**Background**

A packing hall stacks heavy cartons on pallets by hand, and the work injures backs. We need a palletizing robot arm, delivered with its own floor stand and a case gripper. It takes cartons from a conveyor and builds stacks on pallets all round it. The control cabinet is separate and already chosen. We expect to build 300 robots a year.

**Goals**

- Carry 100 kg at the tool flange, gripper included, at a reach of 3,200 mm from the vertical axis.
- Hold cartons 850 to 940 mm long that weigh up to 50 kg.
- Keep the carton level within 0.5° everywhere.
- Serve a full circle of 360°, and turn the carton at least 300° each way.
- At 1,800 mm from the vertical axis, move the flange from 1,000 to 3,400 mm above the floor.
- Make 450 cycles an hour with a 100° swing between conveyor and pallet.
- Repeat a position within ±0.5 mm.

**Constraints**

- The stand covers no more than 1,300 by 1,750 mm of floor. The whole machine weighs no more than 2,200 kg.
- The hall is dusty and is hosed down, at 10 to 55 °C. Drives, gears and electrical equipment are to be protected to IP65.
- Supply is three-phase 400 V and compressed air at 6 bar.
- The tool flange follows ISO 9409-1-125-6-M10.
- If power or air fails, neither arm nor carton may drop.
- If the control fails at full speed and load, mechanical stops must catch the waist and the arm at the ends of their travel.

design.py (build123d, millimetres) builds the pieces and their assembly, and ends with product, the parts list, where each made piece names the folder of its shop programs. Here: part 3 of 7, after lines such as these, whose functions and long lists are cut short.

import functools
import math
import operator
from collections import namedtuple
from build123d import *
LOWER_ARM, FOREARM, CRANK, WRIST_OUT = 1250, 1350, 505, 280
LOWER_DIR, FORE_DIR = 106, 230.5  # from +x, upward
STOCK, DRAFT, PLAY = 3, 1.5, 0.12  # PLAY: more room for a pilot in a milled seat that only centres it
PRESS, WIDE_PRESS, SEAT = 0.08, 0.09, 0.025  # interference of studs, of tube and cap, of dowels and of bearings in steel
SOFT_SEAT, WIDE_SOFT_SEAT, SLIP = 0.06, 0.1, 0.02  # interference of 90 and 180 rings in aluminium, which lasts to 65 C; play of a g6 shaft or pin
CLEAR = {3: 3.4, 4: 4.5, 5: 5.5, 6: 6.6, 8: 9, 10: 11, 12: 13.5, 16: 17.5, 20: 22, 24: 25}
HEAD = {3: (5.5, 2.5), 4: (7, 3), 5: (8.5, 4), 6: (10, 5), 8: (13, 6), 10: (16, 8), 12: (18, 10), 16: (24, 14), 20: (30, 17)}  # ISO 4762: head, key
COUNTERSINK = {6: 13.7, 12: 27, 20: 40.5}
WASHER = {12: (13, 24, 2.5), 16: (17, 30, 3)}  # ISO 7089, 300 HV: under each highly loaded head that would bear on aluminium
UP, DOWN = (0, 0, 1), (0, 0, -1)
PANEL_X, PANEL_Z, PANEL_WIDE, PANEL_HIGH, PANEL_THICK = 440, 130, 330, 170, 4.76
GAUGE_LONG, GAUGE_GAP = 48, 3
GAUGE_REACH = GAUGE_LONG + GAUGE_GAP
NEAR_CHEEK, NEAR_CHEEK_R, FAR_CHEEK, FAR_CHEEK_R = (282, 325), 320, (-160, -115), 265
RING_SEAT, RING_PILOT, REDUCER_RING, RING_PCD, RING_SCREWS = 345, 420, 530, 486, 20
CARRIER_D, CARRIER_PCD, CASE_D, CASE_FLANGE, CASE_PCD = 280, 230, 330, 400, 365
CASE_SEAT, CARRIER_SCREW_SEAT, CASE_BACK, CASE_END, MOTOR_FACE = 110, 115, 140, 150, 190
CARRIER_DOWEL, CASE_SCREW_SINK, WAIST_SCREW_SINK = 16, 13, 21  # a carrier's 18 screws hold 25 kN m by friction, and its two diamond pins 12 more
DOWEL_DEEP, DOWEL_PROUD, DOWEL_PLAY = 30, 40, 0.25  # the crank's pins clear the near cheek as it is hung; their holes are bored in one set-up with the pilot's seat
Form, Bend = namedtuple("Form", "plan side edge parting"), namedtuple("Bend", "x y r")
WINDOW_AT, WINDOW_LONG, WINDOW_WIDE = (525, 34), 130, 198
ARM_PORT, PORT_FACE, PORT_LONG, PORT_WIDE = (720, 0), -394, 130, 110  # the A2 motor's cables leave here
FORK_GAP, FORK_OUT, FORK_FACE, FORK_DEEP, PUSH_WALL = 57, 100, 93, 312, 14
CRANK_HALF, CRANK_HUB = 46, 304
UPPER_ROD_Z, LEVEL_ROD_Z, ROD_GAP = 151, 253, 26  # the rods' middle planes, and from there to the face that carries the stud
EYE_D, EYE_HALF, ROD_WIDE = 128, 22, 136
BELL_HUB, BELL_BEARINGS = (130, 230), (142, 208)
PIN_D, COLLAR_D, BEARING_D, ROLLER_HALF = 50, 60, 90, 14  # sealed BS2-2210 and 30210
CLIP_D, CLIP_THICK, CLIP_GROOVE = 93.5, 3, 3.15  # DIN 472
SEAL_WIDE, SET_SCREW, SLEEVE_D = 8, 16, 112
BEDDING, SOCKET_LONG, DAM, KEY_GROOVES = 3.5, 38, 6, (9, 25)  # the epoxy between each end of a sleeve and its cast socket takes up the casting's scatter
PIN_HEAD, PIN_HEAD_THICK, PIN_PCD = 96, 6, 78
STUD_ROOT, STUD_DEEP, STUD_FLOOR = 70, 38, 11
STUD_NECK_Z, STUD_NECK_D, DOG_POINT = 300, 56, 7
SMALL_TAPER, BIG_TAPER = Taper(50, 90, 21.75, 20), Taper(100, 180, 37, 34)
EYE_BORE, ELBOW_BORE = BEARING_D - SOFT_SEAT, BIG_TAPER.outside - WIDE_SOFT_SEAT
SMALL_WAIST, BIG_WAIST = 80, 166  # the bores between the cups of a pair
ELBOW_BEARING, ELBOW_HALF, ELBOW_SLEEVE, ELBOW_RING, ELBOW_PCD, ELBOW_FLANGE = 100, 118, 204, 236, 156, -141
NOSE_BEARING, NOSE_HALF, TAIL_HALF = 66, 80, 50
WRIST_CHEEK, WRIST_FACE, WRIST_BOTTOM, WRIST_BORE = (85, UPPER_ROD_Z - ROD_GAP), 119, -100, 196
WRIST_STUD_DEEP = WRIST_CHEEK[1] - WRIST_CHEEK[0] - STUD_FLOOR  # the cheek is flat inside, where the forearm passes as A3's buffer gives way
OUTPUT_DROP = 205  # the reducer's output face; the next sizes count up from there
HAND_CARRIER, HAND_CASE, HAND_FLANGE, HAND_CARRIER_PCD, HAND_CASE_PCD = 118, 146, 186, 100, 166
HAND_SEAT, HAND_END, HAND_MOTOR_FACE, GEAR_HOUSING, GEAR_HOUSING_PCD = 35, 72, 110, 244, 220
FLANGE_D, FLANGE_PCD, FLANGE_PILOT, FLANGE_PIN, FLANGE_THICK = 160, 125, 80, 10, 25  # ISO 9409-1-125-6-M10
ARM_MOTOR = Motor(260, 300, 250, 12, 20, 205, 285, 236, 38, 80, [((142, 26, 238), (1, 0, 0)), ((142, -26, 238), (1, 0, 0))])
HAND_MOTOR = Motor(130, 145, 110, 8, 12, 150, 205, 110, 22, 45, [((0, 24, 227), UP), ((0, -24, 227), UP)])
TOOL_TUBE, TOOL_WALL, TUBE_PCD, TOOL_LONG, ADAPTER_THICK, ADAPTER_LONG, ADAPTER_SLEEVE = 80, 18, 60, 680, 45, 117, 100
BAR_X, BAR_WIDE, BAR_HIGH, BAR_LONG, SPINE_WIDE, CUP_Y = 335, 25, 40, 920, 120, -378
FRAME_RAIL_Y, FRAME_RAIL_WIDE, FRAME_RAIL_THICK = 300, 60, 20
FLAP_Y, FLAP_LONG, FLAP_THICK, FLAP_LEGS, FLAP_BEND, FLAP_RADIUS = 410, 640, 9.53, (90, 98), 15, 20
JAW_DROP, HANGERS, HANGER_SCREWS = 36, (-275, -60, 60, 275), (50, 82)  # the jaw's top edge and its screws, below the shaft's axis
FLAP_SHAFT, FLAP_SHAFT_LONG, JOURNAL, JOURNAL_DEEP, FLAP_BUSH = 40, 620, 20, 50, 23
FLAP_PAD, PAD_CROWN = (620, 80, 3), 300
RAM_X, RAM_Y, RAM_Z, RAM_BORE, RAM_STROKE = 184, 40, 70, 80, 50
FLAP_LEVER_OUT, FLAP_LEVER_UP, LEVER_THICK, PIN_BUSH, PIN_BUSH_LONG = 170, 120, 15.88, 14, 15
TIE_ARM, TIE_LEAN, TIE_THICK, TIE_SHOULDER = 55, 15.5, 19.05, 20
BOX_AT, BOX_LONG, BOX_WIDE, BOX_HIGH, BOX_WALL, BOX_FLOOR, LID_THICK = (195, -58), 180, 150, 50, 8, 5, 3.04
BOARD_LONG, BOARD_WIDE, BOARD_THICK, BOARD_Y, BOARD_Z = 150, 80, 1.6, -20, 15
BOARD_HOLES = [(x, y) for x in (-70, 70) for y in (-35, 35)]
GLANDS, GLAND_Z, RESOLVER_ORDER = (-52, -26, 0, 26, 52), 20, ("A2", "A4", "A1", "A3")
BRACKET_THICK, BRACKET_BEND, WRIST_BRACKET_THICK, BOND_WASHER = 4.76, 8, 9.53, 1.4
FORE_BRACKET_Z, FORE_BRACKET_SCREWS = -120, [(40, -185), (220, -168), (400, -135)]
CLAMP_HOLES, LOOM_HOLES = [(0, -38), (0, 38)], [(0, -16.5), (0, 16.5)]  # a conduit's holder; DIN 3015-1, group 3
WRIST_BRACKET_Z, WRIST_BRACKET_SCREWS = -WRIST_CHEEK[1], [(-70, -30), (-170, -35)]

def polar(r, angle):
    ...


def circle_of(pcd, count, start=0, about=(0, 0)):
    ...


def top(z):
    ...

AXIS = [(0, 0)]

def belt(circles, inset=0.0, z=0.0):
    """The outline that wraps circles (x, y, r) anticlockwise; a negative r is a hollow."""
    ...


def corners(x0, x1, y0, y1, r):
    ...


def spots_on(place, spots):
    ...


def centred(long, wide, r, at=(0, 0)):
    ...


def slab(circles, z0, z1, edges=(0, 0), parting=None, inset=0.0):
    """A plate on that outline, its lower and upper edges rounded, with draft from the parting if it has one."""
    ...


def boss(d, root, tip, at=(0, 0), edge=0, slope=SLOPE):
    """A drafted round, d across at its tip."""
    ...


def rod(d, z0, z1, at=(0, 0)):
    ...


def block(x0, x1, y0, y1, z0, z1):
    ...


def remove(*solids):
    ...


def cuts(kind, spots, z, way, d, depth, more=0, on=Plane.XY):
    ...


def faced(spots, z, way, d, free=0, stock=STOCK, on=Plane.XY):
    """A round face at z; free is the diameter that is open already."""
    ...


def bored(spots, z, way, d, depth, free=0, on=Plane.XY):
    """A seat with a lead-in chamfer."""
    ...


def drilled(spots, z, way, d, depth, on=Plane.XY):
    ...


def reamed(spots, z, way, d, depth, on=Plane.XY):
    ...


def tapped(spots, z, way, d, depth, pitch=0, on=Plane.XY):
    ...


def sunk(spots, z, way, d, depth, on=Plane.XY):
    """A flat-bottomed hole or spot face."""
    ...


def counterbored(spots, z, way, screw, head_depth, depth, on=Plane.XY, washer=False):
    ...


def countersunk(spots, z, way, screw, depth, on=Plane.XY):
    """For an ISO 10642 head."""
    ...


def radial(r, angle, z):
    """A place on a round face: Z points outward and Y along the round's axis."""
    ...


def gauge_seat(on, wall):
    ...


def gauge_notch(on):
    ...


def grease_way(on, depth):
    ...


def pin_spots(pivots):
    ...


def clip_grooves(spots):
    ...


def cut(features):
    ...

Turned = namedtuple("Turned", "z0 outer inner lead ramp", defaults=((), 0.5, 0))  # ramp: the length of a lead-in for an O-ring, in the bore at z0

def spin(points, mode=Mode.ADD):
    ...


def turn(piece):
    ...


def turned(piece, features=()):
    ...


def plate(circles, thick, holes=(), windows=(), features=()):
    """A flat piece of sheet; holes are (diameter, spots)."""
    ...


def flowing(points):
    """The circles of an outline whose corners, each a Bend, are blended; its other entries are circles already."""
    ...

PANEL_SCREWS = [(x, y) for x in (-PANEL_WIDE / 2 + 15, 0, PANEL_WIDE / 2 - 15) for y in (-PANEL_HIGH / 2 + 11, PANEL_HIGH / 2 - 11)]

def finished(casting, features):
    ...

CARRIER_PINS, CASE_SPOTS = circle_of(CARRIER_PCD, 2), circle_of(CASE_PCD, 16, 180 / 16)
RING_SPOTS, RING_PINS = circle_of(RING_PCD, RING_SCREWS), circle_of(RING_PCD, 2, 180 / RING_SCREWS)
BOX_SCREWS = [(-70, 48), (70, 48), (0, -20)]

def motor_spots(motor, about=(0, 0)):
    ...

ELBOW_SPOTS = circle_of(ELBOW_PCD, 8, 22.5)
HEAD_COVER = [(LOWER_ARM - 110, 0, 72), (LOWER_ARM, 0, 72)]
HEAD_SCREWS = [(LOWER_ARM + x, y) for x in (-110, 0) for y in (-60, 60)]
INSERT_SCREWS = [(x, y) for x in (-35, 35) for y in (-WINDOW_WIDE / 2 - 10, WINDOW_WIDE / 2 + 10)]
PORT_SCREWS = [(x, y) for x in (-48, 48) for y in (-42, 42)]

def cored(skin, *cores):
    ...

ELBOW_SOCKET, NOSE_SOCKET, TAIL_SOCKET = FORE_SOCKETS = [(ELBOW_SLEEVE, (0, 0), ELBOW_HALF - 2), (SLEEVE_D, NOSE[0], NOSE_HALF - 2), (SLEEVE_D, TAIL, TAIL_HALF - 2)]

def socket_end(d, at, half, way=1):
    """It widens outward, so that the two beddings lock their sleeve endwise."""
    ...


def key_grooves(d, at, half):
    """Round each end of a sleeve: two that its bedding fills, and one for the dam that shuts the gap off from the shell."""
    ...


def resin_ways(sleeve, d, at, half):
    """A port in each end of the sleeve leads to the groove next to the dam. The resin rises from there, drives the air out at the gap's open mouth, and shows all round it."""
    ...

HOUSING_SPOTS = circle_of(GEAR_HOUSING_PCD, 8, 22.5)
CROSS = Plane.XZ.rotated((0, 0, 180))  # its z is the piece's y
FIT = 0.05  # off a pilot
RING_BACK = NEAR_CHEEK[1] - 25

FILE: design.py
RING_SEATS = (faced(AXIS, RING_SEAT, -1, REDUCER_RING + 6, CASE_D - 10) + bored(AXIS, RING_SEAT, -1, CASE_D + PLAY, RING_SEAT - RING_BACK + 0.6, CASE_D - 10)
              + cuts("spigot", AXIS, RING_BACK, 1, RING_PILOT - FIT - 2 * PLAY, NEAR_CHEEK[1] - RING_BACK, REDUCER_RING + 6))
RING_HOLES = (tapped(CASE_SPOTS, RING_SEAT, -1, 16, 50) + sunk(RING_SPOTS, RING_SEAT, -1, 26, 5) + drilled(RING_SPOTS, RING_SEAT, -1, CLEAR[12], 21)
              + reamed(RING_PINS, RING_SEAT, -1, 12, 21))
FLANGE_PLUGS = [(0, 148), (0, -148)]
FLANGE_SEATS = (faced(AXIS, CASE_BACK, 1, CASE_FLANGE + 20, BEARING_D - 10) + bored(AXIS, CASE_BACK, 1, CASE_D, 15, BEARING_D - 10)
                + faced(AXIS, MOTOR_FACE, -1, CASE_FLANGE + 20, BEARING_D - 10) + bored(AXIS, MOTOR_FACE, -1, ARM_MOTOR.pilot, 6, BEARING_D - 10)
                + bored(AXIS, MOTOR_FACE - 6, -1, BEARING_D, 12, BEARING_D - 10))
FLANGE_HOLES = (counterbored(CASE_SPOTS, MOTOR_FACE, -1, 16, CASE_SCREW_SINK, 51, washer=True) + tapped(motor_spots(ARM_MOTOR), MOTOR_FACE, -1, 12, 23)
                + tapped(FLANGE_PLUGS, MOTOR_FACE, -1, 12, 40, 1.5))


def reducer_ring_casting():
    with BuildPart() as part:
        add([boss(REDUCER_RING, NEAR_CHEEK[1] - STOCK, RING_SEAT + STOCK), boss(RING_PILOT + 2 * STOCK, NEAR_CHEEK[1] - STOCK, RING_BACK)])
        remove(*[boss(CASE_D - 8, z, NEAR_CHEEK[1] - STOCK) for z in (RING_BACK, RING_SEAT + STOCK)])
    return part.part


def make_reducer_ring():
    return finished(reducer_ring_casting(), RING_SEATS + RING_HOLES)


def motor_flange_casting():
    with BuildPart() as part:
        add(boss(CASE_FLANGE + 10, CASE_BACK - STOCK, MOTOR_FACE + STOCK, edge=8))
        remove(boss(BEARING_D - 10, MOTOR_FACE + STOCK, CASE_BACK - STOCK))
    return part.part


def make_motor_flange():
    return finished(motor_flange_casting(), FLANGE_SEATS + FLANGE_HOLES)


# ======== Shafts, pins and sleeves

NUT_THREAD, ELBOW_THREAD, ELBOW_COLLAR = (45, 1.5), (90, 2), 120
RELIEF = NUT_THREAD[0] - 2.4
ELBOW_SHAFT = Turned(FAR_CHEEK[0] - 20, [
    (BIG_TAPER.bore - FIT, FAR_CHEEK[0]), (196, ELBOW_FLANGE), (ELBOW_COLLAR, -ELBOW_BEARING), (BIG_TAPER.bore - SLIP, ELBOW_BEARING - 2),
    (ELBOW_THREAD[0] - 3, ELBOW_BEARING + 3), (ELBOW_THREAD[0], ELBOW_BEARING + 24), (COLLAR_D, BELL_BEARINGS[0]), (PIN_D - SLIP, BELL_BEARINGS[1] - 3),
    (RELIEF, BELL_BEARINGS[1] + 1), (NUT_THREAD[0], BELL_BEARINGS[1] + 12)], lead=1)
# The inner rings of each taper pair slide on, and the nut clamps them on a spacer that is ground to set their preload
ELBOW_SPACE, NOSE_SPACE, BELL_SPACE = ELBOW_BEARING - BIG_TAPER.cone, NOSE_BEARING - SMALL_TAPER.cone, (BELL_BEARINGS[1] - BELL_BEARINGS[0]) / 2 - SMALL_TAPER.cone
GREASE_ROOM = 16  # at each end of a spacer's bore
ELBOW_NIPPLE = radial(98, 0, (FAR_CHEEK[0] + ELBOW_FLANGE) / 2)  # the arm's blind seat closes the end of its grease way
ELBOW_SHAFT_HOLES = (drilled(ELBOW_SPOTS, FAR_CHEEK[0], 1, CLEAR[16], 20) + drilled(AXIS, ELBOW_SHAFT.z0, 1, 13, 12 - ELBOW_SPACE - ELBOW_SHAFT.z0) + grease_way(ELBOW_NIPPLE, 95)
                     + drilled(AXIS, 0, -1, 6, 48, radial(BIG_TAPER.bore / 2, 90, GREASE_ROOM / 2 - ELBOW_SPACE)))
ELBOW_INSERT = Turned(-ELBOW_HALF, [(ELBOW_SLEEVE, ELBOW_HALF), (ELBOW_RING, ELBOW_HALF + 5)],
                      [(ELBOW_BORE, BIG_TAPER.wide - ELBOW_BEARING), (BIG_WAIST, ELBOW_BEARING - BIG_TAPER.wide), (ELBOW_BORE, ELBOW_HALF + 5)], 1)
NOSE_INSERT = Turned(-NOSE_HALF, [(SLEEVE_D, NOSE_HALF)], [(EYE_BORE, SMALL_TAPER.wide - NOSE_BEARING), (SMALL_WAIST, NOSE_BEARING - SMALL_TAPER.wide), (EYE_BORE, NOSE_HALF)], 1)
TAIL_INSERT = Turned(-TAIL_HALF, [(SLEEVE_D, TAIL_HALF)], [(EYE_BORE, TAIL_HALF)], 1)


def fork_pin(face, shoulder):
    """It slides into the near prong, to which its head is screwed; a bush in the far prong and a lock nut clamp the bearing."""
    return Turned(-face - 12, [(NUT_THREAD[0], -face - 1), (RELIEF, 3 - face), (PIN_D - SLIP, shoulder), (COLLAR_D - SLIP, face), (PIN_HEAD, face + PIN_HEAD_THICK)], lead=1)


def head_holes(face):
    return countersunk(pin_spots(AXIS), face + PIN_HEAD_THICK, -1, 6, PIN_HEAD_THICK + 1)


def fork_bush(face, shoulder):
    return Turned(-face - 0.5, [(COLLAR_D - FIT, -shoulder)], [(PIN_D + 2 * FIT, -shoulder)])


def collared(outside, half, waist):
    """A spacer's outside. Its collar holds it near the axis of that bore until the shaft comes."""
    return [(outside, -3), (waist - 1, 3), (outside, half)]


def collar_holes(piece):
    return drilled(circle_of((piece.outer[0][0] + piece.outer[1][0]) / 2, 4, 45), 3, -1, 5, 7)


def spacer(bore, outside, half, waist):
    return Turned(-half, collared(outside, half, waist), [(bore + 3, GREASE_ROOM - half), (bore + 0.3, half - GREASE_ROOM), (bore + 3, half)], 0.5)


def spacer_holes(piece):
    return collar_holes(piece) + [c for way in (1, -1) for c in drilled(AXIS, 0, -1, 5, 10, radial(piece.outer[0][0] / 2, 90, way * (piece.z0 + GREASE_ROOM / 2)))]


def acetal_ring(end):
    """It sits captive on a rod bearing's circlip, shields its seal, and keeps the rod from rolling."""
    return Turned(ROLLER_HALF + CLIP_GROOVE, [(EYE_BORE + WIDE_PRESS, end)], [(COLLAR_D + 0.4, end)])


LINK_PIN, LINK_BUSH = fork_pin(FORK_FACE, ROLLER_HALF), fork_bush(FORK_FACE, ROLLER_HALF)
WRIST_PIN, WRIST_BUSH = fork_pin(WRIST_FACE, NOSE_BEARING), fork_bush(WRIST_FACE, NOSE_BEARING)
WRIST_NIPPLE = Plane((0, 0, WRIST_PIN.z0), z_dir=DOWN)
LINK_PIN_HOLES = head_holes(FORK_FACE)
WRIST_PIN_HOLES = head_holes(WRIST_FACE) + grease_way(WRIST_NIPPLE, 11 - NOSE_SPACE - WRIST_PIN.z0) + drilled(AXIS, 0, -1, 5, 24, radial(PIN_D / 2, 90, GREASE_ROOM / 2 - NOSE_SPACE))
ELBOW_SPACER, WRIST_SPACER = spacer(BIG_TAPER.bore, 116, ELBOW_SPACE, BIG_WAIST), spacer(PIN_D, 60, NOSE_SPACE, SMALL_WAIST)
BELL_SPACER = Turned(-BELL_SPACE, collared(58, BELL_SPACE, SMALL_WAIST), [(PIN_D + 0.3, BELL_SPACE)], 0.5)
DUST_RING, EYE_RING, THRUST_RING = acetal_ring(CRANK_HALF), acetal_ring(EYE_HALF + 0.6), acetal_ring(ROD_GAP - 0.6)
STUD_END, WASHER_TOP = ROLLER_HALF - 0.5, EYE_HALF + 8
ROD_STUD = Turned(-ROD_GAP - STUD_DEEP, [(STUD_ROOT + PRESS, -ROD_GAP), (COLLAR_D, -ROLLER_HALF), (PIN_D - SLIP, STUD_END)], lead=1)
WRIST_STUD = ROD_STUD._replace(z0=-ROD_GAP - WRIST_STUD_DEEP)
FOOT_STUD = Turned(LEVEL_ROD_Z - NEAR_CHEEK[1], [(66, LEVEL_ROD_Z - NEAR_CHEEK[1] + 6), (COLLAR_D - SLIP, -ROLLER_HALF), (PIN_D - SLIP, STUD_END)], lead=1)
STUD_NECK = cuts("neck", AXIS, LEVEL_ROD_Z - STUD_NECK_Z - DOG_POINT / 2 - 0.05, 1, STUD_NECK_D, DOG_POINT + 0.1, COLLAR_D + 1)  # the set screw's point locks the stud by it

STUD_HOLE = tapped(AXIS, STUD_END, -1, 12, 22)
ROOT_HOLE, WRIST_ROOT_HOLE = [tapped(AXIS, piece.z0, 1, 12, 28) for piece in (ROD_STUD, WRIST_STUD)]
LOCKING_WASHER = Turned(ROLLER_HALF, [(COLLAR_D, EYE_HALF + 1), (118, WASHER_TOP)], lead=1.5)
WASHER_HOLE = countersunk(AXIS, WASHER_TOP, -1, 12, 18)
BELL_CAP = Turned(BELL_HUB[1] - 8, [(EYE_BORE + WIDE_PRESS, BELL_HUB[1]), (128, BELL_HUB[1] + 5)], lead=1.5)


def make_elbow_shaft():
    return turned(ELBOW_SHAFT, ELBOW_SHAFT_HOLES)


def make_elbow_sleeve():
    return turned(ELBOW_INSERT, key_grooves(*ELBOW_SOCKET) + resin_ways(ELBOW_INSERT, *ELBOW_SOCKET))


def make_wrist_sleeve():
    return turned(NOSE_INSERT, key_grooves(*NOSE_SOCKET) + resin_ways(NOSE_INSERT, *NOSE_SOCKET))


def make_tail_sleeve():
    return turned(TAIL_INSERT, clip_grooves(AXIS) + key_grooves(*TAIL_SOCKET) + resin_ways(TAIL_INSERT, *TAIL_SOCKET))


def make_dam(d):
    """As it is squeezed between sleeve and socket."""
    return ring(d - 3, d + 2 * BEDDING + 0.3, 0, DAM)


def make_bedding(d, at, half):
    return cored(socket_end(d, (0, 0), half), finished(rod(d, -half, half), key_grooves(d, at, half)), rod(2 * d, 0, half - SOCKET_LONG + DAM))


def make_link_pin():
    return turned(LINK_PIN, LINK_PIN_HOLES)


def make_link_bush():
    return turned(LINK_BUSH)


def make_wrist_pin():
    return turned(WRIST_PIN, WRIST_PIN_HOLES)


def make_wrist_bush():
    return turned(WRIST_BUSH)


def make_elbow_spacer():
    return turned(ELBOW_SPACER, spacer_holes(ELBOW_SPACER))


def make_wrist_spacer():
    return turned(WRIST_SPACER, spacer_holes(WRIST_SPACER))


def make_bell_crank_spacer():
    return turned(BELL_SPACER, collar_holes(BELL_SPACER))


def make_dust_ring():
    return turned(DUST_RING)


def make_eye_ring():
    return turned(EYE_RING)


def make_thrust_ring():
    return turned(THRUST_RING)


def make_rod_stud():
    return turned(ROD_STUD, STUD_HOLE + ROOT_HOLE)


def make_wrist_stud():
    return turned(WRIST_STUD, STUD_HOLE + WRIST_ROOT_HOLE)


def make_column_stud():
    return turned(FOOT_STUD, STUD_HOLE + STUD_NECK)


def make_locking_washer():
    return turned(LOCKING_WASHER, WASHER_HOLE)


def make_bell_crank_cap():
    return turned(BELL_CAP)


# ======== Wrist drive

HAND_CASE_SPOTS, HAND_CARRIER_SPOTS, FLANGE_SPOTS = circle_of(HAND_CASE_PCD, 12, 15), circle_of(HAND_CARRIER_PCD, 12, 15), circle_of(FLANGE_PCD, 6, 30)
FLANGE_PIN_AT = [(FLANGE_PCD / 2, 0)]
HOUSING_TOP = OUTPUT_DROP + WRIST_BOTTOM
WRIST_GEAR_HOUSING = Turned(HAND_SEAT, [(GEAR_HOUSING, HOUSING_TOP), (WRIST_BORE - FIT - PLAY, HAND_MOTOR_FACE)],
                            [(HAND_CASE, HAND_END + 12), (52, HAND_MOTOR_FACE - 5), (HAND_MOTOR.pilot, HAND_MOTOR_FACE)], 1, ramp=4)
HAND_PLUGS = [Plane((*polar(GEAR_HOUSING / 2 - 3, a), HAND_END + 6), z_dir=(*polar(1, a), 0)) for a in (0, 90)]
A4_GAUGE = radial(FLANGE_D / 2 + GAUGE_REACH, 45, -11)
HOLDER_WIDE, HOLDER_THICK, HOLDER_Y = 44, 35, (-13, HAND_SEAT - A4_GAUGE.origin.Z)
HOLDER_TOP, HOLDER_SCREWS = Plane.XZ.offset(-HOLDER_Y[1]), [(-14, -23), (14, -23)]
HOLDER_HOLES = gauge_seat(Plane.XY, HOLDER_THICK) + drilled(HOLDER_SCREWS, 0, 1, CLEAR[6], HOLDER_Y[1] - HOLDER_Y[0] + 1, HOLDER_TOP)
GEAR_HOUSING_HOLES = (counterbored(HOUSING_SPOTS, HAND_SEAT, 1, 10, 30, 71) + tapped(HAND_CASE_SPOTS, HAND_SEAT, 1, 8, 18)
                      + tapped(motor_spots(HAND_MOTOR), HAND_MOTOR_FACE, -1, 8, 16) + tapped(HOLDER_SCREWS, 0, -1, 6, 14, on=Plane(A4_GAUGE.location * HOLDER_TOP.location)))
GEAR_HOUSING_PORTS = [c for on in HAND_PLUGS for c in sunk(AXIS, 3, -1, 20, 3, on) + tapped(AXIS, 0, -1, 12, 14, 1.5, on) + drilled(AXIS, 0, -1, 8, 50, on)]
TOOL_FLANGE = Turned(-FLANGE_THICK, [(FLANGE_D, 3)], [(FLANGE_PILOT, 8 - FLANGE_THICK), (40, 0), (HAND_CARRIER, 3)])
TOOL_FLANGE_HOLES = (counterbored(HAND_CARRIER_SPOTS, -FLANGE_THICK, 1, 8, 9, 26) + tapped(FLANGE_SPOTS, -FLANGE_THICK, 1, 10, 17.5)
                     + reamed(FLANGE_PIN_AT, -FLANGE_THICK, 1, FLANGE_PIN, 11))
FLANGE_NOTCH = gauge_notch(A4_GAUGE)


def make_wrist_gear_housing():
    return turned(WRIST_GEAR_HOUSING, GEAR_HOUSING_HOLES + GEAR_HOUSING_PORTS)


def make_tool_flange():
    return turned(TOOL_FLANGE, TOOL_FLANGE_HOLES + FLANGE_NOTCH)


def make_gauge_holder():
    return finished(block(-HOLDER_WIDE / 2, HOLDER_WIDE / 2, *HOLDER_Y, -HOLDER_THICK, 0), HOLDER_HOLES)


# ======== Gripper, for cases of 50 kg that are 900 long; it closes to 830 and opens to 955. Each crowned pad presses with 1,600 N,
# a tie bar makes the flaps move alike, so that they centre the case

TOOL_ADAPTER = Turned(-ADAPTER_LONG, [(ADAPTER_SLEEVE, -ADAPTER_THICK), (FLANGE_D, 0), (FLANGE_PILOT - 2 * FIT, 6)], [(TOOL_TUBE + 0.2, -ADAPTER_THICK), (36, 6)], 1)
TUBE_PINS = circle_of(TUBE_PCD, 2)
TUBE_SPOTS = [at for k, at in enumerate(circle_of(TUBE_PCD, 10)) if k % 5]
SLEEVE_SCREWS, SLEEVE_SCREW_Z = (100, 220, 340), -88
TUBE_LONG = TOOL_LONG - ADAPTER_THICK
SPINE_HALF, SPINE_THICK = BAR_X - BAR_WIDE / 2, 25
TUBE_SCREW_Z = SPINE_THICK - ADAPTER_THICK  # the same screws serve both ends of the tube
ADAPTER_HOLES = (counterbored(FLANGE_SPOTS, -ADAPTER_THICK, 1, 10, 25, 46) + reamed(FLANGE_PIN_AT, 0, -1, FLANGE_PIN, 11)
                 + counterbored(TUBE_SPOTS, 6, -1, 8, 6 - TUBE_SCREW_Z, ADAPTER_THICK + 7) + reamed(TUBE_PINS, 6, -1, 8, ADAPTER_THICK + 7))
SLEEVE_SEATS = [radial(ADAPTER_SLEEVE / 2, a, SLEEVE_SCREW_Z) for a in SLEEVE_SCREWS]
SLEEVE_HOLES = [c for on in SLEEVE_SEATS for c in countersunk(AXIS, 0, -1, 12, 12, on)]
TUBE_HOLES = ([c for z, way in ((0, 1), (TUBE_LONG, -1)) for c in tapped(TUBE_SPOTS, z, way, 8, 23) + reamed(TUBE_PINS, z, way, 8, 10)]
              + [c for a in SLEEVE_SCREWS for c in tapped(AXIS, 0, -1, 12, TOOL_WALL + 5, on=radial(TOOL_TUBE / 2, a, TOOL_LONG + SLEEVE_SCREW_Z))])
SPINE_SCREWS, LUG_SCREWS = [(y, -SPINE_THICK / 2) for y in (-40, 40)], (-5, 25, 55)
LUG_SPOTS = [(way * RAM_X, way * (y - RAM_Y)) for way in (1, -1) for y in LUG_SCREWS]
MANIFOLD_AT, MANIFOLD_SCREWS = (95, 15), [(-15, 0), (15, 0)]
SPINE_HOLES = ([c for way in (1, -1) for c in tapped(SPINE_SCREWS, way * SPINE_HALF, -way, 10, 29, on=Plane.YZ)] + reamed(TUBE_PINS, 0, -1, 8, SPINE_THICK + 1)
               + drilled([(MANIFOLD_AT[0] + x, MANIFOLD_AT[1] + y) for x, y in MANIFOLD_SCREWS] + TUBE_SPOTS + LUG_SPOTS, 0, -1, CLEAR[8], SPINE_THICK + 1))
FRAME_RAIL_SCREWS = [(x, y) for x in (-BAR_X, BAR_X) for y in (-18, 18)]
FRAME_RAIL_HOLES = drilled(FRAME_RAIL_SCREWS, FRAME_RAIL_THICK, -1, CLEAR[8], FRAME_RAIL_THICK + 1)
FRAME_RAILS = [Plane((0, -FRAME_RAIL_Y, -BAR_HIGH), x_dir=(1, 0, 0), z_dir=DOWN), Plane((0, FRAME_RAIL_Y, 0))]  # the tie bar passes over the near one and under the far one
BAR_HOLES = (drilled(SPINE_SCREWS, BAR_WIDE / 2, -1, CLEAR[10], BAR_WIDE + 1, Plane.YZ) + tapped([(0, CUP_Y)], 0, -1, 16, BAR_HIGH + 4)
             + [c for on in FRAME_RAILS for c in tapped([(0, y) for _, y in FRAME_RAIL_SCREWS[:2]], 0, -1, 8, 22, on=on)]
             + reamed([(way * FLAP_Y, -BAR_HIGH / 2) for way in (1, -1)], BAR_WIDE / 2, -1, FLAP_BUSH, BAR_WIDE + 1, Plane.YZ))
LUG_HOLES = reamed([(0, RAM_Z)], LEVER_THICK, -1, PIN_BUSH, LEVER_THICK + 1) + tapped([(x, LEVER_THICK / 2) for x in LUG_SCREWS], 0, -1, 8, 23, on=Plane.XZ)
# Levers and crank: X points inward and Y up
LEVER_HALF, LEVER_SLIT, LEVER_TIE, CRANK_TIE = FLAP_SHAFT / 2 + 14, 3, (0, TIE_ARM), polar(TIE_ARM, TIE_LEAN - 90)
LEVER_CLAMP, CRANK_CLAMP = (Plane((FLAP_SHAFT / 2 + 11, way * LEVER_HALF, LEVER_THICK / 2), z_dir=(0, way, 0)) for way in (-1, 1))


def lever_holes(ties, clamp):
    return (tapped(ties, LEVER_THICK, -1, 10, LEVER_THICK + 3) + drilled(AXIS, 0, -1, CLEAR[8], LEVER_HALF - 1, clamp)
            + tapped(AXIS, -LEVER_HALF - LEVER_SLIT / 2, -1, 8, 18, on=clamp))


LEVER_TIP = (-FLAP_LEVER_OUT, FLAP_LEVER_UP)
LEVER_HOLES = reamed([LEVER_TIP], LEVER_THICK, -1, PIN_BUSH, LEVER_THICK + 1) + lever_holes([LEVER_TIE], LEVER_CLAMP)
TIE_CRANK_HOLES = lever_holes([CRANK_TIE], CRANK_CLAMP)
HANGER_HOLES = lever_holes([], CRANK_CLAMP) + tapped([(-drop, LEVER_THICK / 2) for drop in HANGER_SCREWS], -LEVER_HALF, 1, 8, 18, on=Plane.YZ)
LEVER_EYE = corners(-LEVER_HALF, LEVER_HALF + 10, -LEVER_HALF, LEVER_HALF, 5)
TIE_ENDS = [(LEVER_TIE[0] - FLAP_Y, LEVER_TIE[1] - BAR_HIGH / 2), (FLAP_Y - CRANK_TIE[0], CRANK_TIE[1] - BAR_HIGH / 2)]
TIE_HOLES = reamed(TIE_ENDS, TIE_THICK, -1, PIN_BUSH, TIE_THICK + 1)
JAW_SPOTS = [(x, drop - JAW_DROP) for x in HANGERS for drop in HANGER_SCREWS]
FLAP_SHAFT_HOLES = [c for way in (1, -1) for c in reamed(AXIS, way * FLAP_SHAFT_LONG / 2, -way, JOURNAL, JOURNAL_DEEP + 2, Plane.YZ)]
JOURNAL_END = BAR_X + BAR_WIDE / 2 + 0.5 - FLAP_SHAFT_LONG / 2
FLAP_JOURNAL = Turned(-JOURNAL_DEEP, [(JOURNAL + 2 * SEAT, 0), (30, SPINE_HALF - 2 - FLAP_SHAFT_LONG / 2), (JOURNAL - SLIP, JOURNAL_END)], lead=1)
JOURNAL_HOLE = tapped(AXIS, JOURNAL_END, -1, 10, 20)
HOSE_POST_SCREWS, CUFF_AT, ANCHOR_AT = [(0, 25), (0, 65)], (0, 205), (-45, 190)
# The conduit's loop passes behind the tube to its anchor; from there it arches over into the cuff above the manifold
POST_SEATS = [Plane((*CUFF_AT, 0), x_dir=(0, -1, 0), z_dir=DOWN), Plane((*ANCHOR_AT, WRIST_BRACKET_THICK), x_dir=(-1, 0, 0))]
HOSE_POST_HOLES = tapped([at for on in POST_SEATS for at in spots_on(on, CLAMP_HOLES)], WRIST_BRACKET_THICK, -1, 6, 12)


def make_tool_adapter():
    return turned(TOOL_ADAPTER, ADAPTER_HOLES + SLEEVE_HOLES)


def make_tool_tube():
    return turned(Turned(0, [(TOOL_TUBE, TUBE_LONG)], [(TOOL_TUBE - 2 * TOOL_WALL, TUBE_LONG)], 0), TUBE_HOLES)


def make_gripper_spine():
    return finished(block(-SPINE_HALF, SPINE_HALF, -SPINE_WIDE / 2, SPINE_WIDE / 2, -SPINE_THICK, 0), SPINE_HOLES)


def make_gripper_bar():
    return finished(block(-BAR_WIDE / 2, BAR_WIDE / 2, -BAR_LONG / 2, BAR_LONG / 2, -BAR_HIGH, 0), BAR_HOLES)


def make_frame_rail():
    half = BAR_X + BAR_WIDE / 2
    return finished(block(-half, half, -FRAME_RAIL_WIDE / 2, FRAME_RAIL_WIDE / 2, 0, FRAME_RAIL_THICK), FRAME_RAIL_HOLES)


def make_cylinder_lug():
    return plate([(-16, 2, 2), (66, 2, 2), (60, 28, 8), (0, RAM_Z, 16)], LEVER_THICK, features=LUG_HOLES)


def clamp_lever(outline, features):
    """An arm on a square eye, which a screw across its slit draws tight on the flap's shaft."""
    side = FLAP_SHAFT + 0.2
    with BuildPart() as part:
        with BuildSketch():
            add(Face(belt(outline)))
            Rectangle(side, side, mode=Mode.SUBTRACT)
            with GridLocations(side - 4, side - 4, 2, 2):
                Circle(4, mode=Mode.SUBTRACT)
            Rectangle(2 * FLAP_SHAFT, LEVER_SLIT, align=(Align.MIN, Align.CENTER), mode=Mode.SUBTRACT)
        extrude(amount=LEVER_THICK)
        cut(features)
    return part.part


def make_flap_lever():
    """It reaches out over the jaw's top edge, and curves up to the cylinder's rod."""
    return clamp_lever([*LEVER_EYE[:3], (*LEVER_TIE, 16), (-66, 72, -50), (*LEVER_TIP, 16), (-62, 52, 80)], LEVER_HOLES)


def make_tie_crank():
    return clamp_lever([LEVER_EYE[0], (*CRANK_TIE, 16), *LEVER_EYE[1:]], TIE_CRANK_HOLES)


def make_jaw_hanger():
    foot = corners(-LEVER_HALF, -8, -HANGER_SCREWS[1] - 12, 0, 4)[:2]
    return clamp_lever([*foot, *LEVER_EYE[1:]], HANGER_HOLES)


def make_tie_bar():
    """It runs from above one flap's shaft, under the spine, to below the other's."""
    knee = -SPINE_WIDE / 2 - 40
    return plate(flowing([(*TIE_ENDS[0], 15), Bend(knee, -72, 200), (*TIE_ENDS[1], 15), Bend(knee, -30, 200)]), TIE_THICK, features=TIE_HOLES)


def make_flap_shaft():
    half = FLAP_SHAFT / 2
    return finished(block(-FLAP_SHAFT_LONG / 2, FLAP_SHAFT_LONG / 2, -half, half, -half, half), FLAP_SHAFT_HOLES)


def make_flap_journal():
    return turned(FLAP_JOURNAL, JOURNAL_HOLE)


def jaw_openings():
    return [rod(CLEAR[8], 0, FLAP_THICK, at) for at in JAW_SPOTS]


def make_flap_jaw():
    """It hangs along Y from its shaft, and its lower leg bends toward Z."""
    hinge = Axis((0, FLAP_LEGS[0], FLAP_THICK + FLAP_RADIUS), (1, 0, 0))
    with BuildPart() as part:
        Box(FLAP_LONG, FLAP_LEGS[0], FLAP_THICK, align=(Align.CENTER, Align.MIN, Align.MIN))
        edge = part.faces().sort_by(Axis.Y)[-1]
        revolve(edge, hinge, FLAP_BEND)
        extrude(edge.rotate(hinge, FLAP_BEND), FLAP_LEGS[1])
        remove(*jaw_openings())
    return part.part


def make_flap_pad():
    """Its crown rolls on the case's side, whatever the flap's angle; its thin edge lies at the flap's tip."""
    long, wide, thin = FLAP_PAD
    crest = thin + PAD_CROWN - math.sqrt(PAD_CROWN ** 2 - wide ** 2)
    with BuildPart() as part:
        with BuildSketch(Plane.YZ):
            Rectangle(wide, 2 * crest, align=(Align.MAX, Align.MIN))
            with Locations((-wide, crest - PAD_CROWN)):
                Circle(PAD_CROWN, mode=Mode.INTERSECT)
        extrude(amount=long / 2, both=True)
    return part.part


def make_hose_post():
    low, high, _, far = sorted((round(x), round(y), 12) for on in POST_SEATS for x, y in spots_on(on, CLAMP_HOLES))
    outline = [(*HOSE_POST_SCREWS[0], 20), (100, 120, -80), far, high, low, (-80, 85, -60)]
    return plate(outline, WRIST_BRACKET_THICK, [(CLEAR[8], HOSE_POST_SCREWS)], features=HOSE_POST_HOLES)


# ======== Panel, board box and cable brackets

POWER_SOCKETS, ROUND_SOCKETS, AIR_SOCKET = [(-70, 0), (10, 0)], [(-120, 0), (70, 0)], [(115, 0)]
SOCKET_SCREWS = [(x, y) for x in (-16, 16) for y in (-41.5, 41.5)]  # size 10 B
SOCKET_SPOTS = [(x + u, y + v) for x, y in POWER_SOCKETS for u, v in SOCKET_SCREWS]
PANEL_HOLES = tapped(SOCKET_SPOTS, PANEL_THICK, -1, 4, 6) + tapped(ROUND_SOCKETS + AIR_SOCKET, PANEL_THICK, -1, 20, 8, 1.5)
LID_SCREWS = [(sx * (BOX_LONG / 2 - 8), sy * (BOX_WIDE / 2 - 8)) for sx in (1, -1) for sy in (1, -1)]
BOX_OUTLINE, BOX_ROOM = centred(BOX_LONG, BOX_WIDE, 8), centred(BOX_LONG - 2 * BOX_WALL, BOX_WIDE - 2 * BOX_WALL, 16)
STANDOFF_SPOTS = [(x, y + BOARD_Y) for x, y in BOARD_HOLES]
BOX_HOLES = tapped(LID_SCREWS, BOX_HIGH, -1, 4, 9) + tapped(STANDOFF_SPOTS, 0, 1, 3, BOX_FLOOR + 1) + drilled(BOX_SCREWS, 0, 1, CLEAR[6], BOX_FLOOR + 1)
BOX_PORTS = tapped([(x, GLAND_Z) for x in GLANDS], BOX_WIDE / 2, -1, 12, BOX_WALL + 3, 1.5, CROSS)
GASKET = 1.5
HEAD_GLANDS, FORE_GLANDS = ((LOWER_ARM, 0), (LOWER_ARM - 75, 0)), ((-170, -385), (-95, -335))  # hose, loom
HOSE_THREAD, LOOM_THREAD = 63, 32
VALVE_AT, VALVE_SIZE, REGULATOR_AT = (325, -345), (340, 110, 120), (15, -428)
VALVE_SCREWS, REGULATOR_SCREWS = [(x, y) for x in (-150, 150) for y in (-10, 35)], [(-18, 0), (18, 0)]
REGULATOR = Pos(*REGULATOR_AT, FORE_BRACKET_Z) * Rot(0, 0, -FORE_DIR)
WRIST_PLATE = WRIST_BRACKET_Z - WRIST_BRACKET_THICK
WRIST_HOSE_SEATS = [Plane((x, y, WRIST_PLATE), x_dir=(*polar(1, a), 0), z_dir=DOWN) for x, y, a in ((-110, 142, 200), (-385, -5, 270))]
WRIST_LOOM_SEAT = Plane((-150, 325, WRIST_BRACKET_Z), x_dir=(*polar(1, 180), 0))


def make_connector_panel():
    return plate(centred(PANEL_WIDE, PANEL_HIGH, 14), PANEL_THICK, [(CLEAR[6], PANEL_SCREWS)], [centred(35, 65, 3, at) for at in POWER_SOCKETS], PANEL_HOLES)


def make_board_box():
    return finished(cored(slab(BOX_OUTLINE, 0, BOX_HIGH), slab(BOX_ROOM, BOX_FLOOR, BOX_HIGH)), BOX_HOLES + BOX_PORTS)


def make_box_gasket():
    return plate(BOX_OUTLINE, GASKET, [(CLEAR[4], LID_SCREWS)], [BOX_ROOM])


def make_box_lid():
    return plate(BOX_OUTLINE, LID_THICK, [(CLEAR[4], LID_SCREWS)])


def resolver_nets(axis):
    """Pins 1 to 8 of a motor's signal cable, pair by pair."""
    return [f"{axis}_{winding}{end}" for winding in ("EXC", "SIN", "COS") for end in "+-"] + [f"{axis}_TEMP", "GND"]


def make_resolver_board():
    return plate(centred(BOARD_LONG, BOARD_WIDE, 3), BOARD_THICK, [(3.2, BOARD_HOLES)])


def make_head_cover():
    return plate(HEAD_COVER, BRACKET_THICK, [(CLEAR[6], HEAD_SCREWS), (HOSE_THREAD + 0.5, HEAD_GLANDS[:1]), (LOOM_THREAD + 0.5, HEAD_GLANDS[1:])])


def make_valve_bracket():
    """An open frame: three legs stand on the forearm, and carry a rail for the valves and an arm for regulator and glands."""
    outline = flowing([(*FORE_BRACKET_SCREWS[0], 20), Bend(-20, -270, 90), (*FORE_GLANDS[0], 50), Bend(-70, -405, 60), (*REGULATOR_AT, 32), Bend(120, -372, 80),
                       (478, -358, 14), (478, -308, 14), Bend(445, -280, 40), (*FORE_BRACKET_SCREWS[2], 20)])
    windows = [[Bend(-15, -345, 12), Bend(20, -378, 12), Bend(135, -310, 12), Bend(58, -212, 12)], [Bend(170, -292, 12), Bend(215, -292, 12), Bend(200, -188, 12), Bend(98, -200, 12)],
               [Bend(250, -292, 12), Bend(408, -292, 12), Bend(380, -162, 12), Bend(235, -184, 12)]]
    holes = [(CLEAR[8], FORE_BRACKET_SCREWS), (HOSE_THREAD + 0.5, FORE_GLANDS[:1]), (LOOM_THREAD + 0.5, FORE_GLANDS[1:]),
             (CLEAR[6], spots_on(Pos(VALVE_AT), VALVE_SCREWS) + spots_on(REGULATOR, REGULATOR_SCREWS))]
    return plate(outline, BRACKET_THICK, holes, [flowing(window) for window in windows])


def make_wrist_bracket():
    outline = [(-415, -15, 22), (*WRIST_BRACKET_SCREWS[0], 22), (-110, 345, 22), (-390, 240, 22)]
    holes = [(CLEAR[8], WRIST_BRACKET_SCREWS)]
    return plate(outline, WRIST_BRACKET_THICK, holes, [[(-350, 40, 20), (-165, 40, 20), (-150, 262, 20), (-215, 272, 20), (-362, 216, 20)]], WRIST_BRACKET_HOLES)


WRIST_BRACKET_HOLES = tapped([p for on in WRIST_HOSE_SEATS for p in spots_on(on, CLAMP_HOLES)] + spots_on(WRIST_LOOM_SEAT, LOOM_HOLES), WRIST_BRACKET_THICK, -1, 6, 12)


def bend_axis(angle):
    """Of a bend that begins at x = 0 in a sheet that lies on z = 0; a positive angle folds it up."""
    return Axis((0, 0, BRACKET_THICK + BRACKET_BEND), (0, -1, 0)) if angle > 0 else Axis((0, 0, -BRACKET_BEND), (0, 1, 0))


def leg_ends(start, legs):
    """Where a bent strip begins, and where each of its legs (angle, length) ends."""
    places = [Pos(start, 0)]
    for angle, long in legs:
        hinge = bend_axis(angle).position
        places.append(places[-1] * Pos(hinge) * Rot(0, -angle, 0) * Pos(-hinge) * Pos(long, 0))
    return places


def bent_strip(start, legs, wide):
    section = Face(Wire.make_polygon([(0, -wide / 2, 0), (0, wide / 2, 0), (0, wide / 2, BRACKET_THICK), (0, -wide / 2, BRACKET_THICK)]))
    ends = leg_ends(start, legs)
    with BuildPart() as part:
        for (angle, long), before, after in zip(legs, ends, ends[1:]):
            add([before * Solid.revolve(section, abs(angle), bend_axis(angle)), after * Solid.extrude(section, (-long, 0, 0))])
    return part.part


# The window insert's tongue carries a clamp for each conduit; the port cover's stay carries one for the A2 motor's cables
TONGUE_START, TONGUE, TONGUE_WIDE = -26, [(-60, 36)], WINDOW_WIDE - 10
TONGUE_SEATS = [Plane(leg_ends(TONGUE_START, TONGUE)[-1] * Pos(-19, y, BRACKET_THICK)) for y in (47.5, -47.5)]  # hose, conduit
INSERT_HOLES = [c for on in TONGUE_SEATS for c in tapped(CLAMP_HOLES, 0, -1, 6, 7, on=on)]
STAY = [(45, 234), (-45, 60)]
STAY_SEAT = Plane(leg_ends(PORT_LONG / 2, STAY)[-1] * Pos(-25, 0, BRACKET_THICK))
STAY_HOLES = tapped(LOOM_HOLES, 0, -1, 6, 7, on=STAY_SEAT)


def insert_frame():
    opening = corners(TONGUE_START - 5, WINDOW_LONG / 2 - 2, -WINDOW_WIDE / 2, WINDOW_WIDE / 2, 2)
    with BuildPart() as part:
        add(plate(centred(WINDOW_LONG + 30, WINDOW_WIDE + 40, 16), BRACKET_THICK, [(CLEAR[6], INSERT_SCREWS)], [opening]))
        add(block(TONGUE_START - 6, TONGUE_START, -TONGUE_WIDE / 2, TONGUE_WIDE / 2, 0, BRACKET_THICK))
    return part.part


def make_window_insert():
    return finished([insert_frame(), bent_strip(TONGUE_START, TONGUE, TONGUE_WIDE)], INSERT_HOLES)


def port_plate():
    with BuildPart() as part:
        with BuildSketch() as outline:
            Rectangle(PORT_LONG, PORT_WIDE)
            fillet(outline.vertices().group_by(Axis.X)[0], 10)
            Circle((LOOM_THREAD + 0.5) / 2, mode=Mode.SUBTRACT)
            with Locations(PORT_SCREWS):
                Circle(CLEAR[6] / 2, mode=Mode.SUBTRACT)
        extrude(amount=BRACKET_THICK)
    return part.part


def make_port_cover():
    return finished([port_plate(), bent_strip(PORT_LONG / 2, STAY, PORT_WIDE)], STAY_HOLES)


# ======== Bought: fasteners

def ring(bore, outside, z0, z1, lead=0.0):
    return turned(Turned(z0, [(outside, z1)], [(bore, z1)] if bore else (), lead))


def hexagon(flats, z0, z1):
    return Solid.extrude(Face(Wire.make_polygon([(*p, z0) for p in circle_of(flats / math.cos(math.pi / 6), 6)])), (0, 0, z1 - z0))


@functools.cache
def make_cap_screw(d, long):
    head, key = HEAD[d]
    return cored(turned(Turned(-long, [(d, 0), (head, d)], lead=d / 20)), hexagon(key, d / 2, d))


def make_washer(d):
    bore, outside, thick = WASHER[d]
    return ring(bore, outside, 0, thick)


def make_set_screw():
    return cored(turned(Turned(0, [(DOG_POINT, 2.75), (10, SET_SCREW)])), hexagon(5, SET_SCREW - 6, SET_SCREW))


def make_countersunk_screw(d, long):
    rim = COUNTERSINK[d] / 2 - 0.1
    with BuildPart() as part:
        spin([(0, 0), (rim, 0), (d / 2, d / 2 - rim), (d / 2, -long), (0, -long)])
        remove(hexagon({6: 4, 12: 8, 20: 12}[d], -0.36 * d, 0))
    return part.part


def make_locating_pin():
    return turned(Turned(-24, [(16 + SEAT, 0), (20 - FIT, 30)], lead=1))


def make_sword_pin():
    """Flattened to two lands along X, so that it takes up the error in the pins' distance."""
    with BuildPart() as part:
        add(make_locating_pin())
        with BuildSketch(top(3)):
            Circle(20)
            Polygon((13, 0), (0, 7.5), (-13, 0), (0, -7.5), mode=Mode.SUBTRACT)
        extrude(amount=30, mode=Mode.SUBTRACT)
    return part.part


def make_carrier_dowel():
    """Where it stands in the carrier it is flattened to two lands along Y: they take the torque, and leave the centring to the pilot."""
    with BuildPart() as part:
        turn(Turned(-DOWEL_DEEP, [(CARRIER_DOWEL + SEAT, -2), (CARRIER_DOWEL - DOWEL_PLAY, DOWEL_PROUD)], lead=0.8))
        with BuildSketch(top(-1)):
            Circle(CARRIER_DOWEL)
            Polygon((5, 0), (0, 11), (-5, 0), (0, -11), mode=Mode.SUBTRACT)
        extrude(amount=DOWEL_PROUD + 1, mode=Mode.SUBTRACT)
    return part.part

def make_gauge_cartridge():
    with BuildPart() as part:
        add([hexagon_head(12, 16, 17, 6, dome=14), rod(10, -GAUGE_LONG + 6, -16), boss(5, -GAUGE_LONG + 6, -GAUGE_LONG, edge=2, slope=0)])
    return part.part


def make_grease_nipple():
    with BuildPart() as part:
        add(hexagon_head(10, 5.5, 11, 3))
        spin([(0, 3), (3.5, 3), (2.2, 6), (3.25, 7.5), (2.2, 10), (0, 10)])
    return part.part


def hexagon_head(d, long, flats, high, bore=0, dome=0):
    """A bolt, plug or gland: the thread points down from z = 0."""
    with BuildPart() as part:
        add([rod(d, -long, 0), hexagon(flats, 0, high)])
        if dome:
            add(boss(flats - 1, high, high + dome, edge=2, slope=0))
        if bore:
            remove(rod(bore, -long, high + dome))
    return part.part


def make_gland_nut(d, flats):
    return cored(hexagon(flats, -6, 0), rod(d, -6, 0))


def make_slotted_nut(thread, outside, high):
    with BuildPart() as part:
        turn(Turned(0, [(outside, high)], [(thread, high)]))
        with Locations(top(high)), PolarLocations(outside / 2, 4):
            Box(5, 6, 12, mode=Mode.SUBTRACT)
    return part.part


def make_standoff():
    return cored(hexagon_head(3, 5, 5.5, BOARD_Z - BOX_FLOOR), rod(3, 3, 11))


def make_key(wide, high, long):
    return slab([(0, 0, wide / 2), (0, long - wide, wide / 2)], 0, high)


def make_circlip(outside, wide, thick):
    lugs = [polar(outside / 2 - wide, way * 16) for way in (1, -1)]
    with BuildPart() as part:
        with BuildSketch():
            Circle(outside / 2)
            Circle(outside / 2 - wide, mode=Mode.SUBTRACT)
            Polygon((0, 0), polar(outside, -14), polar(outside, 14), align=None, mode=Mode.SUBTRACT)
            with Locations(lugs):
                Circle(0.55 * wide)
                Circle(0.25 * wide, mode=Mode.SUBTRACT)
        extrude(amount=thick)
    return part.part


def make_o_ring(outside):
    with BuildPart() as part:
        Torus(outside / 2 - 1.2, 1.5)
    return part.part


def make_face_ring(bore):
    """An O-ring of 3 mm cord, lying in its groove below z = 0."""
    with BuildPart() as part:
        with Locations((0, 0, -0.8)):
            Torus(bore / 2 + 1.5, 1.5)
    return part.part


def face_groove(bore, z, way):
    return ring(bore - 1, bore + 7, *sorted((z, z + way * 2.3)))


def o_groove(d, z):
    """Steps for a pilot of that diameter, with the groove of a 3 mm cord about z."""
    return [(d - FIT, z - 2), (d - 4.8, z + 2)]


# ======== Bought: bearings

PIVOT_TAPER_BORE = 50  # bore
PIVOT_TAPER_OD = 90  # outside diameter
PIVOT_TAPER_T = 21.75  # width in all, back to back
PIVOT_TAPER_B = 20  # width of the inner ring
PIVOT_TAPER_CW = 17  # width of the outer ring
PIVOT_TAPER_RI = 1.5  # inner ring: corner radius at the back, smallest
PIVOT_TAPER_RO = 1.5  # outer ring: corner radius at the back, smallest
PIVOT_TAPER_ROLLER = 9.4  # roller diameter, middle
PIVOT_TAPER_N = 20  # rollers
PIVOT_TAPER_ANGLE = 15.996  # outer raceway from the axis
PIVOT_TAPER_LEAN = 14.12  # roller axis from the shaft's axis
PIVOT_TAPER_APEX = -127.99  # height where the cones meet
PIVOT_TAPER_S = 143.474  # from there to the roller's middle


def make_pivot_taper_outer_ring():
    slope = math.tan(math.radians(PIVOT_TAPER_ANGLE))
    with BuildPart() as ring:
        Cylinder(PIVOT_TAPER_OD / 2, PIVOT_TAPER_CW, align=(Align.CENTER, Align.CENTER, Align.MIN))
        fillet(ring.edges().filter_by(GeomType.CIRCLE).sort_by(Axis.Z)[0], PIVOT_TAPER_RO)
        Cone(0.04 - PIVOT_TAPER_APEX * slope, 0.04 + (PIVOT_TAPER_CW - PIVOT_TAPER_APEX) * slope, PIVOT_TAPER_CW, align=(Align.CENTER, Align.CENTER, Align.MIN), mode=Mode.SUBTRACT)
    return ring.part


def make_pivot_taper_inner_ring():
    half = math.radians(PIVOT_TAPER_ANGLE - PIVOT_TAPER_LEAN)  # the roller's own taper
    slope = math.tan(math.radians(PIVOT_TAPER_LEAN) - half)
    long = 0.68 * PIVOT_TAPER_B
    low, high = PIVOT_TAPER_T - 0.87 * PIVOT_TAPER_B, PIVOT_TAPER_T - 0.19 * PIVOT_TAPER_B  # the raceway lies between two ribs
    r_low, r_high = (low - PIVOT_TAPER_APEX) * slope + 0.05, (high - PIVOT_TAPER_APEX) * slope + 0.05
    cage = (PIVOT_TAPER_BORE + PIVOT_TAPER_OD) / 4 + 0.2 * PIVOT_TAPER_ROLLER
    flare = 0.41 * PIVOT_TAPER_B * math.tan(math.radians(PIVOT_TAPER_LEAN))
    with BuildPart() as ring:
        with Locations((0, 0, (low + high) / 2)):
            Cone(cage - flare, cage + flare, 0.82 * PIVOT_TAPER_B)
            Cone(cage - flare - 0.12 * PIVOT_TAPER_ROLLER, cage + flare - 0.12 * PIVOT_TAPER_ROLLER, 0.82 * PIVOT_TAPER_B, mode=Mode.SUBTRACT)
        with Locations(*[Rot(0, 0, 360 * k / PIVOT_TAPER_N) * Pos(0, 0, PIVOT_TAPER_APEX) * Rot(0, PIVOT_TAPER_LEAN, 0) * Pos(0, 0, PIVOT_TAPER_S) for k in range(PIVOT_TAPER_N)]):
            Cone((PIVOT_TAPER_S - long / 2) * math.tan(half), (PIVOT_TAPER_S + long / 2) * math.tan(half), long)
        with BuildSketch(Plane.XZ):
            Polygon((PIVOT_TAPER_BORE / 2, PIVOT_TAPER_T - PIVOT_TAPER_B), (r_low + 0.12 * PIVOT_TAPER_ROLLER, PIVOT_TAPER_T - PIVOT_TAPER_B), (r_low + 0.12 * PIVOT_TAPER_ROLLER, low), (r_low, low), (r_high, high),
                    (r_high + 0.35 * PIVOT_TAPER_ROLLER, high), (r_high + 0.35 * PIVOT_TAPER_ROLLER, PIVOT_TAPER_T), (PIVOT_TAPER_BORE / 2, PIVOT_TAPER_T), align=None)
        revolve(axis=Axis.Z)
        fillet(ring.edges().filter_by(GeomType.CIRCLE).group_by(Axis.Z)[-1].sort_by(SortBy.RADIUS)[0], PIVOT_TAPER_RI)
    return ring.part


ELBOW_TAPER_BORE = 100  # bore
ELBOW_TAPER_OD = 180  # outside diameter
ELBOW_TAPER_T = 37  # width in all, back to back
ELBOW_TAPER_B = 34  # width of the inner ring
ELBOW_TAPER_CW = 29  # width of the outer ring
ELBOW_TAPER_RI = 3  # inner ring: corner radius at the back, smallest
ELBOW_TAPER_RO = 2.5  # outer ring: corner radius at the back, smallest
ELBOW_TAPER_ROLLER = 18.8  # roller diameter, middle
ELBOW_TAPER_N = 20  # rollers
ELBOW_TAPER_ANGLE = 15.996  # outer raceway from the axis
ELBOW_TAPER_LEAN = 14.12  # roller axis from the shaft's axis
ELBOW_TAPER_APEX = -259.299  # height where the cones meet
ELBOW_TAPER_S = 286.948  # from there to the roller's middle


def make_elbow_taper_outer_ring():
    slope = math.tan(math.radians(ELBOW_TAPER_ANGLE))
    with BuildPart() as ring:
        Cylinder(ELBOW_TAPER_OD / 2, ELBOW_TAPER_CW, align=(Align.CENTER, Align.CENTER, Align.MIN))
        fillet(ring.edges().filter_by(GeomType.CIRCLE).sort_by(Axis.Z)[0], ELBOW_TAPER_RO)
        Cone(0.04 - ELBOW_TAPER_APEX * slope, 0.04 + (ELBOW_TAPER_CW - ELBOW_TAPER_APEX) * slope, ELBOW_TAPER_CW, align=(Align.CENTER, Align.CENTER, Align.MIN), mode=Mode.SUBTRACT)
    return ring.part
